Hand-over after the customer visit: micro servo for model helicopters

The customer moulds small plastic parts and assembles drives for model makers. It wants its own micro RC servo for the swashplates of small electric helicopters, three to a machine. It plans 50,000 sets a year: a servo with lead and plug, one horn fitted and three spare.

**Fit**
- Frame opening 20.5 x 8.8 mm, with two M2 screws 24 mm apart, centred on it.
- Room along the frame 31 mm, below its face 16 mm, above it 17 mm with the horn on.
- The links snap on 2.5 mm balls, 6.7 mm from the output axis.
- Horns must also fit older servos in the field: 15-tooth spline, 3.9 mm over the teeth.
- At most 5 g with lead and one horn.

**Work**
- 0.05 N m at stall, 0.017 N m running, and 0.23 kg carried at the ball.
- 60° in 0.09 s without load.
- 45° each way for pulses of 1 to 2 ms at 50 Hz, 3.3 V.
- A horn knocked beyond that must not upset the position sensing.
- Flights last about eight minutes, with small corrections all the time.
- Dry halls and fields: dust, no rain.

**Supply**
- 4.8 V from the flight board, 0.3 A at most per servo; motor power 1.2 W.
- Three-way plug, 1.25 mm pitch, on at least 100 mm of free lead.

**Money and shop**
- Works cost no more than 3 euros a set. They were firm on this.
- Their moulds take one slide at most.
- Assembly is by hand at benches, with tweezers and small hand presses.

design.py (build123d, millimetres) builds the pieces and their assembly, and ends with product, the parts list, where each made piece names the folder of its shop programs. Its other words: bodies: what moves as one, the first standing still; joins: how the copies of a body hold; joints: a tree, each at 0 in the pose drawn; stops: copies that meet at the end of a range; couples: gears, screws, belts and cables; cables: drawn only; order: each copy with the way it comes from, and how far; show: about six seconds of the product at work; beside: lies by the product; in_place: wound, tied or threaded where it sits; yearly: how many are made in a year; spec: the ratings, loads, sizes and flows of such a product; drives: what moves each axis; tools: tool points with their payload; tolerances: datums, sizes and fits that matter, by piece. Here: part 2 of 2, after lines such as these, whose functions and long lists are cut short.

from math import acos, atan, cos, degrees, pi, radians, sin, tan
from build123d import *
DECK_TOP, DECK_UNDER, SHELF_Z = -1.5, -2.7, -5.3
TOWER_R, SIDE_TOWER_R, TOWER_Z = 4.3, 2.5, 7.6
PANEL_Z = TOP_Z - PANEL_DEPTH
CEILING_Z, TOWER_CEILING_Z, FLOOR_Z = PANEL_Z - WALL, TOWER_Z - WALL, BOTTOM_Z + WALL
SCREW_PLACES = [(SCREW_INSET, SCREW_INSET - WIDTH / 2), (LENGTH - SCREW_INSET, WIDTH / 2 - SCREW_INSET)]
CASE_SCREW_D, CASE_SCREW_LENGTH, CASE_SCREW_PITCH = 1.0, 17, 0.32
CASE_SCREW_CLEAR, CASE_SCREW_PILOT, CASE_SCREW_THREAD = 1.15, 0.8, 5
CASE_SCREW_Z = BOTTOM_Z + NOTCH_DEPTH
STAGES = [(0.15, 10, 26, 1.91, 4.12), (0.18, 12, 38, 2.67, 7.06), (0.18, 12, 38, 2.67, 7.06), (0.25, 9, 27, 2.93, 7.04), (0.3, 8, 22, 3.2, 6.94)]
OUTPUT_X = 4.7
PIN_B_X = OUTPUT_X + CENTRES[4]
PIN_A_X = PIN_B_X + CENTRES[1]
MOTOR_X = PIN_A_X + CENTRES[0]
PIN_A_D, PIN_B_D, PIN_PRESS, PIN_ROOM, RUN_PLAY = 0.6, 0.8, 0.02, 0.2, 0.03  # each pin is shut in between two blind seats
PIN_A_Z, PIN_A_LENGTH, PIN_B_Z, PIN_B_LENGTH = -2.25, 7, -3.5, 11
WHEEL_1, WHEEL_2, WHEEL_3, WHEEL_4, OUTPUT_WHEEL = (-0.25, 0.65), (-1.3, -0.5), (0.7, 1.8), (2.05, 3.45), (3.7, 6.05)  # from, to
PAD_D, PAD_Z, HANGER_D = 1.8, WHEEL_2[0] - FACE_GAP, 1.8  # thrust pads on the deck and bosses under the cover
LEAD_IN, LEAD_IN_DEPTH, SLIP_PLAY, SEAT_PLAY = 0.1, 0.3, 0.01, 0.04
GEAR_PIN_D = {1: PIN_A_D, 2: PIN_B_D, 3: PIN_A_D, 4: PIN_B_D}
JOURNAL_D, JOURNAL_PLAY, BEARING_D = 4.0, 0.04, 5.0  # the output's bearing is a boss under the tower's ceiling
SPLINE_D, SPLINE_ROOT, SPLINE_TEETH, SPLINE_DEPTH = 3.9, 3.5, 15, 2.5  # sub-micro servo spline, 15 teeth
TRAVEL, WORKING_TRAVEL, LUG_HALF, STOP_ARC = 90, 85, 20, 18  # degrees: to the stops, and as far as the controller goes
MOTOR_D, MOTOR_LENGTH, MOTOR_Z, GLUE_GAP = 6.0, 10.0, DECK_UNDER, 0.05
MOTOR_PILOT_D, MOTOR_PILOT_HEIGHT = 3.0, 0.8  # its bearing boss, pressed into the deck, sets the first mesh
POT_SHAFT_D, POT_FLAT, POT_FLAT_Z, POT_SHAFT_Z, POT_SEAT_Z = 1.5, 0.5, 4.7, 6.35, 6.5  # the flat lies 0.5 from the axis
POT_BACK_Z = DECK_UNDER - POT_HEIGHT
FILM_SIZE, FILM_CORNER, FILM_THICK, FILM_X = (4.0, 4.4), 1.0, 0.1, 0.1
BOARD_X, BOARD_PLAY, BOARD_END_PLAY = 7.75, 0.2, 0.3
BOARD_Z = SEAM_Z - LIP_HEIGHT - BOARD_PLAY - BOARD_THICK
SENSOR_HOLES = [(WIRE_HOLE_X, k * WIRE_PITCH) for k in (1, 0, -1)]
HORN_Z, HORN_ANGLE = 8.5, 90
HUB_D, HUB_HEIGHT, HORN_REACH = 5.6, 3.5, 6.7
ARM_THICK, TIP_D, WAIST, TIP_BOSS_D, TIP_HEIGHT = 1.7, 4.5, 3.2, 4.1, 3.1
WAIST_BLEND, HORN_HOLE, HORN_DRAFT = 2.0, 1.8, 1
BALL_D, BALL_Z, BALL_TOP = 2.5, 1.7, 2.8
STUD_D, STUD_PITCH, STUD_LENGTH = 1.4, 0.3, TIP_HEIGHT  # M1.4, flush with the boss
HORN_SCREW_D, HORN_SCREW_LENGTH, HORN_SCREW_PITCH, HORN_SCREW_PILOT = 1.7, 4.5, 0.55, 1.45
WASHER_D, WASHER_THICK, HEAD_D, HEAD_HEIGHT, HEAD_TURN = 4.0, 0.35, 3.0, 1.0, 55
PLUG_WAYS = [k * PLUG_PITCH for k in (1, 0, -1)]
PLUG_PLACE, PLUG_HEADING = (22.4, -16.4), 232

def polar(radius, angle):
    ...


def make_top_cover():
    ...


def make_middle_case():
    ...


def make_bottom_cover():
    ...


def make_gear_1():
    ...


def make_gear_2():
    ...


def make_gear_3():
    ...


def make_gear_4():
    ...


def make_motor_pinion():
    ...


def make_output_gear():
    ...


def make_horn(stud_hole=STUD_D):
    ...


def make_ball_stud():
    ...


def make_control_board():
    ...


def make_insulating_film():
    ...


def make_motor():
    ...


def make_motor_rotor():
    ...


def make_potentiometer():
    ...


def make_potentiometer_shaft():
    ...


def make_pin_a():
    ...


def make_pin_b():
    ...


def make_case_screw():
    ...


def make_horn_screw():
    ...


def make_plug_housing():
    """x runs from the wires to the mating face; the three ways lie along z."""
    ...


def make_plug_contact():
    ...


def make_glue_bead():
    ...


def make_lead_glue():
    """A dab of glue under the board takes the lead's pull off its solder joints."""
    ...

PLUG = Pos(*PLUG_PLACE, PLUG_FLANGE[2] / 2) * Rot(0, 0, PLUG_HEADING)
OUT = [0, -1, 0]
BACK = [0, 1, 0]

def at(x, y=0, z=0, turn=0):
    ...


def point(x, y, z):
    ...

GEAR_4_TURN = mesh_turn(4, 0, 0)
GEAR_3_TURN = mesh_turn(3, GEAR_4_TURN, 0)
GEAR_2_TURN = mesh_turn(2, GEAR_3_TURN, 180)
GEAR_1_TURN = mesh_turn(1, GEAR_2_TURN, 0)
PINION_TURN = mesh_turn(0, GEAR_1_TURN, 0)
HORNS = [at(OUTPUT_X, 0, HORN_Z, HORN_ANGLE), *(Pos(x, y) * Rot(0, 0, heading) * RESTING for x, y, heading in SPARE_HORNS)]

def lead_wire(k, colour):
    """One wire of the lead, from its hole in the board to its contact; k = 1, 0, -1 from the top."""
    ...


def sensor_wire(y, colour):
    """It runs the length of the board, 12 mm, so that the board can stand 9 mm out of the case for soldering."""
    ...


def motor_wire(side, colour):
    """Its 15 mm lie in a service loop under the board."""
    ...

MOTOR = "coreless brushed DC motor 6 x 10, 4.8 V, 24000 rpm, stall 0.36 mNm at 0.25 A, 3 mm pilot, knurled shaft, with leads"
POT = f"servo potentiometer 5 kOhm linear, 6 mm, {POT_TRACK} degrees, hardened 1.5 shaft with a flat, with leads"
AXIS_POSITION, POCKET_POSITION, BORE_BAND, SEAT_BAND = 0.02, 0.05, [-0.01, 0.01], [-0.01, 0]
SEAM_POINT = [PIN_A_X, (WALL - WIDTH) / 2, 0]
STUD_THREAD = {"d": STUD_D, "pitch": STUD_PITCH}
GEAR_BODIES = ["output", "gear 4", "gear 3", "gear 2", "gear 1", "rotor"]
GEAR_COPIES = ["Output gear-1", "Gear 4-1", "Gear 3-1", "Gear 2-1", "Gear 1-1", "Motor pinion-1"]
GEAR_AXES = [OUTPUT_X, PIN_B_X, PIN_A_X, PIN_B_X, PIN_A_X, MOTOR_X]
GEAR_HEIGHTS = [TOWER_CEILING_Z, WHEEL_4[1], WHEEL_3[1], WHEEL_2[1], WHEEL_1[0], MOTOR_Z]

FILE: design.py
if __name__ == "__main__":
    horn, stud, case_screw, contact = make_horn(), make_ball_stud(), make_case_screw(), make_plug_contact()
    assembly = Compound(children=[
        at(0) * make_middle_case(),  # Middle case-1
        at(0) * make_top_cover(),  # Top cover-1
        at(0) * make_bottom_cover(),  # Bottom cover-1
        *[at(x, y, CASE_SCREW_Z) * Rot(180, 0, 0) * case_screw for x, y in SCREW_PLACES],  # Case screw
        at(MOTOR_X, 0, MOTOR_Z) * make_motor(),  # Motor-1
        at(MOTOR_X, 0, MOTOR_Z) * make_motor_rotor(),  # Motor rotor-1
        at(MOTOR_X, turn=PINION_TURN) * make_motor_pinion(),  # Motor pinion-1
        at(PIN_A_X, 0, PIN_A_Z) * make_pin_a(),  # Pin A-1
        at(PIN_B_X, 0, PIN_B_Z) * make_pin_b(),  # Pin B-1
        at(PIN_A_X, turn=GEAR_1_TURN) * make_gear_1(),  # Gear 1-1
        at(PIN_B_X, turn=GEAR_2_TURN) * make_gear_2(),  # Gear 2-1
        at(PIN_A_X, turn=GEAR_3_TURN) * make_gear_3(),  # Gear 3-1
        at(PIN_B_X, turn=GEAR_4_TURN) * make_gear_4(),  # Gear 4-1
        at(OUTPUT_X) * make_output_gear(),  # Output gear-1
        at(OUTPUT_X) * make_potentiometer(),  # Potentiometer-1
        at(OUTPUT_X) * make_potentiometer_shaft(),  # Potentiometer shaft-1
        at(OUTPUT_X + FILM_X, 0, POT_BACK_Z - FILM_THICK) * make_insulating_film(),  # Insulating film-1
        at(BOARD_X, 0, BOARD_Z) * make_control_board(),  # Control board-1
        at(BOARD_X, 0, BOARD_Z) * make_lead_glue(),  # Lead glue-1
        *[place * horn for place in HORNS],  # Horn
        *[place * Pos(HORN_REACH, 0, HUB_HEIGHT) * stud for place in HORNS],  # Ball stud
        at(OUTPUT_X, 0, HORN_Z + HUB_HEIGHT, HEAD_TURN) * make_horn_screw(),  # Horn screw-1
        PLUG * make_plug_housing(),  # Plug housing-1
        *[PLUG * Pos(0, 0, z) * contact for z in PLUG_WAYS],  # Plug contact
        PLUG * make_glue_bead(),  # Glue bead-1
    ])

product = {
    "name": "Sub-micro RC servo",
    "yearly": 50000,
    "pieces": {
        "Top cover": {"folder": "top_cover", "material": "PA6", "finish": "black plastic"},
        "Middle case": {"folder": "middle_case", "material": "PA6", "finish": "black plastic"},
        "Bottom cover": {"folder": "bottom_cover", "material": "PA6", "finish": "black plastic"},
        "Motor pinion": {"folder": "motor_pinion", "material": "PA6", "finish": "white plastic"},
        "Gear 1": {"folder": "gear_1", "material": "acetal (POM)", "finish": "white plastic"},
        "Gear 2": {"folder": "gear_2", "material": "PA6", "finish": "white plastic"},
        # Tooth roots at stall, with the mesh at its widest: 16, 16, 34, 48 and 61 MPa from the first stage to the last, and a third of it
        # at the rated torque. The last three gears are therefore glass-filled.
        "Gear 3": {"folder": "gear_3", "material": "PA6-GF30", "finish": "white plastic"},
        "Gear 4": {"folder": "gear_4", "material": "PBT-GF30", "finish": "white plastic"},
        "Output gear": {"folder": "output_gear", "material": "PA6-GF30", "finish": "white plastic"},
        "Horn": {"folder": "horn", "material": "acetal (POM)", "finish": "white plastic",
                 "threads": [{"male": False, **STUD_THREAD, "from": [HORN_REACH, 0, HUB_HEIGHT], "to": [HORN_REACH, 0, HUB_HEIGHT - TIP_HEIGHT]}]},
        "Ball stud": {"folder": "ball_stud", "material": "cold-heading steel C10C", "finish": "nickel",
                      "threads": [{"male": True, **STUD_THREAD, "from": [0, 0, 0], "to": [0, 0, -STUD_LENGTH]}]},
        "Control board": {"folder": "control_board", "material": "FR4", "finish": "green plastic"},
        "Insulating film": {"folder": "insulating_film", "material": "PET", "finish": "clear"},
        "Motor": {"bought": MOTOR, "finish": "nickel", "material": "steel", "grams": 1.2},
        "Motor rotor": {"bought": MOTOR, "finish": "steel", "material": "steel", "grams": 0.05},
        "Potentiometer": {"bought": POT, "finish": "black plastic", "material": "PBT-GF30", "grams": 0.22},
        "Potentiometer shaft": {"bought": POT, "finish": "steel", "material": "stainless steel 420", "grams": 0.14},
        "Pin A": {"bought": f"hardened and ground dowel pin {PIN_A_D} x {PIN_A_LENGTH}, 58 HRC", "finish": "steel", "material": "bearing steel 100Cr6", "grams": 0.02},
        "Pin B": {"bought": f"hardened and ground dowel pin {PIN_B_D} x {PIN_B_LENGTH}, 58 HRC", "finish": "steel", "material": "bearing steel 100Cr6", "grams": 0.04},
        "Case screw": {"bought": "micro self-tapping screw PA1.0 x 17, cross recess", "finish": "nickel", "material": "steel", "grams": 0.1,
                       "threads": [{"male": True, "d": CASE_SCREW_D, "pitch": -CASE_SCREW_PITCH, "from": [0, 0, CASE_SCREW_THREAD - CASE_SCREW_LENGTH], "to": [0, 0, -CASE_SCREW_LENGTH]}]},
        "Horn screw": {"bought": "micro self-tapping screw PWA1.7 x 4.5, washer head", "finish": "nickel", "material": "steel", "grams": 0.13,
                       "threads": [{"male": True, "d": HORN_SCREW_D, "pitch": -HORN_SCREW_PITCH, "from": [0, 0, 0], "to": [0, 0, -HORN_SCREW_LENGTH]}]},
        "Plug housing": {"bought": "plug housing, 3 ways, 1.25 pitch, 1 A (Molex 51021-0300)", "finish": "white plastic", "material": "PA6", "grams": 0.04},
        "Plug contact": {"bought": "crimp socket contact, 1 A (Molex 50058)", "finish": "tin", "material": "phosphor bronze", "grams": 0.01},
        "Glue bead": {"bought": "strain relief adhesive, one bead", "finish": "#e9e3a0 plastic", "material": "resin", "grams": 0.01},
        "Lead glue": {"bought": "epoxy resin adhesive for strain relief, one bead", "finish": "#e9e3a0 plastic", "material": "resin", "grams": 0.007},
    },
    "bodies": {
        "case": ["Middle case-1"],
        "output": ["Output gear-1", "Potentiometer shaft-1", "Horn-1", "Ball stud-1", "Horn screw-1"],
        "gear 4": ["Gear 4-1"], "gear 3": ["Gear 3-1"], "gear 2": ["Gear 2-1"], "gear 1": ["Gear 1-1"],
        "rotor": ["Motor rotor-1", "Motor pinion-1"],
    },
    # The film is self-adhesive. The horn is pushed on its spline, and the output gear on the sensor shaft's flat.
    "joins": [
        ["Motor-1", "Middle case-1", "glue"], ["Potentiometer-1", "Middle case-1", "glue"],
        ["Pin A-1", "Middle case-1", "press"], ["Pin B-1", "Middle case-1", "press"],
        ["Motor pinion-1", "Motor rotor-1", "press"],
        ["Insulating film-1", "Potentiometer-1", "glue"], ["Glue bead-1", "Plug housing-1", "glue"], ["Lead glue-1", "Control board-1", "glue"],
    ],
    # The output's range is that between its stops; pulses of 1 to 2 ms use 45 degrees each way.
    # It runs in two bearings 9 mm apart: its journal in the top cover, and the sensor shaft in the deck.
    "joints": [{"name": body, "type": "hinge", "on": "case", "moves": body, "at": point(x, 0, z), "axis": OUT,
                **({"range": [-TRAVEL, TRAVEL]} if body == "output" else {})}
               for body, x, z in zip(GEAR_BODIES, GEAR_AXES, GEAR_HEIGHTS)],
    "stops": [{"joint": "output", "at": end, "between": ["Output gear-1", "Top cover-1"]} for end in (-TRAVEL, TRAVEL)],
    "couples": [{"follows": GEAR_BODIES[k + 1], "drive": GEAR_BODIES[k], "ratio": -wheel / pinion, "between": [GEAR_COPIES[k + 1], GEAR_COPIES[k]]}
                for k, (_, pinion, wheel, *_) in enumerate(reversed(STAGES))],
    # 0.36 mNm x 215 x 0.65 = 0.05 N m at stall; 24000 rpm / 215 = 60 degrees in 0.09 s
    "drives": [{"joint": "output", "by": ["Motor-1", "Motor rotor-1"], "rated": 0.017, "peak": 0.05, "speed": 660, "brake": False}],
    "tools": [{"on": "Ball stud-1", "at": point(OUTPUT_X, HORN_REACH, HORN_Z + HUB_HEIGHT + BALL_Z), "payload_kg": 0.23}],
    # One rail: 4.8 V, 0.3 A at most, from the flight board through the plug (1 A a contact) and the lead's red and black wires.
    # Signal: pulses of 1 to 2 ms on the orange wire, 3.3 V or more, through R1 to the comparator of the controller U1, whose pull-up holds an open wire high.
    # Motor: H-bridge U2 (1.8 A), through the red and blue wires; 0.25 A at stall.
    # Potentiometer: the rail across its track, the wiper to U1's converter, through three wires.
    # There is no brake, fan, fuse or stop button: the flight board limits the supply, and the motor stops when it is cut.
    # U1 is programmed at TP1 while the board is in its panel: position loop, travel limit, a third of the torque after 0.5 s of stall.
    "cables": [
        lead_wire(1, "black"), lead_wire(0, "#d8231c"), lead_wire(-1, "#f29a1e"),
        *(sensor_wire(y, colour) for (_, y), colour in zip(SENSOR_HOLES, ("red", "white", "blue"))),
        motor_wire(1, "red"), motor_wire(-1, "blue"),
    ],
    "order": [
        {"put": ["Middle case-1"]},
        {"group": "sensor", "steps": [
            {"put": ["Potentiometer-1", "Potentiometer shaft-1"]},
            {"put": ["Insulating film-1"], "from": BACK, "travel": 5}]},
        {"put": ["@sensor"], "from": BACK, "travel": 18},
        {"group": "motor", "steps": [
            {"put": ["Motor-1", "Motor rotor-1"]},
            {"put": ["Motor pinion-1"], "from": OUT, "travel": 5}]},
        {"put": ["@motor"], "from": BACK, "travel": 15},
        {"put": ["Pin A-1", "Pin B-1"], "from": OUT, "travel": 10},
        {"put": ["Gear 2-1"], "from": OUT, "travel": 10},
        {"put": ["Gear 1-1"], "from": OUT, "travel": 10},
        {"put": ["Gear 3-1"], "from": OUT, "travel": 10},
        {"put": ["Gear 4-1"], "from": OUT, "travel": 10},
        {"put": ["Output gear-1"], "from": OUT, "travel": 10},
        {"put": ["Top cover-1"], "from": OUT, "travel": 14},
        # The lead is threaded through the bottom cover. The board is soldered to it, and to the leads of motor and sensor,
        # while it stands outside the case; the servo is tried, and the board is folded in.
        {"put": ["Control board-1"], "from": BACK, "travel": 8},
        {"put": ["Lead glue-1"], "in_place": "poured"},
        {"put": ["Bottom cover-1"], "from": BACK, "travel": 8},
        {"put": ["Case screw-1", "Case screw-2"], "from": BACK, "travel": 20},
        {"group": "horn", "steps": [{"put": ["Horn-1"]}, {"put": ["Ball stud-1"], "from": OUT, "travel": 5}]},
        {"put": ["@horn"], "from": OUT, "travel": 6},
        {"put": ["Horn screw-1"], "from": OUT, "travel": 10},
        {"put": ["Plug housing-1"], "from": [0, 0, 1], "travel": 12},
        *({"put": [f"Plug contact-{k}"], "from": [*polar(-1, PLUG_HEADING), 0], "travel": 6} for k in (1, 2, 3)),
        {"put": ["Glue bead-1"], "in_place": "poured"},
        {"put": ["Horn-2", "Horn-3", "Horn-4"], "from": [0, 0, 1], "travel": 12},
        *({"put": [f"Ball stud-{k}"], "from": list(place.z_axis.direction), "travel": 8} for k, place in enumerate(HORNS[1:], 2)),
    ],
    "show": [{"move": {"output": 45}, "seconds": 1}, {"move": {"output": -45}, "seconds": 1.2}, {"move": {"output": WORKING_TRAVEL}, "seconds": 1.3},
             {"move": {"output": -WORKING_TRAVEL}, "seconds": 1.5}, {"move": {"output": 0}, "seconds": 1}],
    "beside": ["Horn-2", "Horn-3", "Horn-4", "Ball stud-2", "Ball stud-3", "Ball stud-4"],
    "spec": {"grams": 4.4, "volts": 4.8, "watts": 1.2, "loads": [{"joint": "output", "newton_metres": 0.05}]},
    # Precision moulding, as servo makers do it: the cores of all axes of a piece stand in one ground insert and are tuned after first shots;
    # bores are checked with pin gauges, and teeth against a master gear, on conditioned pieces.
    # Axes (0.02), play (0.04), run-out and damp (0.01 each) open a mesh by 0.08 at most, the motor's by 0.065; every contact ratio stays at 1.05 or more.
    # Axes and run-out close it by 0.03 at most, which the least play (0.02) and the backlash take up. No running fit has less than 0.02.
    "tolerances": {
        # datums: the seam, the output's bearing, pin B's seat
        "Middle case": {"datums": [SEAM_POINT, [OUTPUT_X + (POT_SHAFT_D + RUN_PLAY) / 2, 0, DECK_TOP - LEAD_IN_DEPTH],
                                   [PIN_B_X, (PIN_B_D - PIN_PRESS) / 2, DECK_UNDER]], "features": [
            *({"at": [x, 0, PAD_Z - 2 * LEAD_IN_DEPTH], "d": d - PIN_PRESS, "size": BORE_BAND, "position": AXIS_POSITION}
              for x, d in ((PIN_A_X, PIN_A_D), (PIN_B_X, PIN_B_D))),
            {"at": [OUTPUT_X, 0, DECK_TOP - LEAD_IN_DEPTH], "d": POT_SHAFT_D + RUN_PLAY, "size": BORE_BAND, "position": AXIS_POSITION},
            {"at": [MOTOR_X, 0, DECK_TOP - LEAD_IN_DEPTH], "d": MOTOR_PILOT_D - PIN_PRESS, "size": BORE_BAND, "position": AXIS_POSITION},
            {"at": [MOTOR_X, 0, (MOTOR_Z + SHELF_Z) / 2], "d": MOTOR_D + 2 * GLUE_GAP, "position": POCKET_POSITION}]},
        "Top cover": {"datums": [SEAM_POINT, [OUTPUT_X + (JOURNAL_D + JOURNAL_PLAY) / 2, 0, TOWER_CEILING_Z],
                                 [PIN_B_X, (PIN_B_D + SLIP_PLAY) / 2, TOWER_CEILING_Z]], "features": [
            *({"at": [x, 0, z], "d": d + SLIP_PLAY, "size": SEAT_BAND, "position": AXIS_POSITION}
              for x, d, z in ((PIN_A_X, PIN_A_D, PANEL_Z), (PIN_B_X, PIN_B_D, TOWER_CEILING_Z))),
            {"at": [OUTPUT_X, 0, TOWER_CEILING_Z], "d": JOURNAL_D + JOURNAL_PLAY, "size": BORE_BAND, "position": AXIS_POSITION}]},
        **{f"Gear {number}": {"features": [{"at": [0, 0, sum(wheel) / 2], "d": GEAR_PIN_D[number] + RUN_PLAY, "size": BORE_BAND}]}
           for number, wheel in enumerate((WHEEL_1, WHEEL_2, WHEEL_3, WHEEL_4), 1)},
        # datums: the horn's seat, the journal
        "Output gear": {"datums": [[(HORN_HOLE + SPLINE_ROOT) / 4, 0, HORN_Z + SPLINE_DEPTH], [JOURNAL_D / 2, 0, TOWER_Z]], "features": [
            {"at": [0, 0, POT_FLAT_Z - LEAD_IN_DEPTH], "d": POT_SHAFT_D + SLIP_PLAY, "size": SEAT_BAND, "position": AXIS_POSITION},
            {"at": [0, 0, TOWER_Z], "d": JOURNAL_D, "size": SEAT_BAND}]},
    },
}
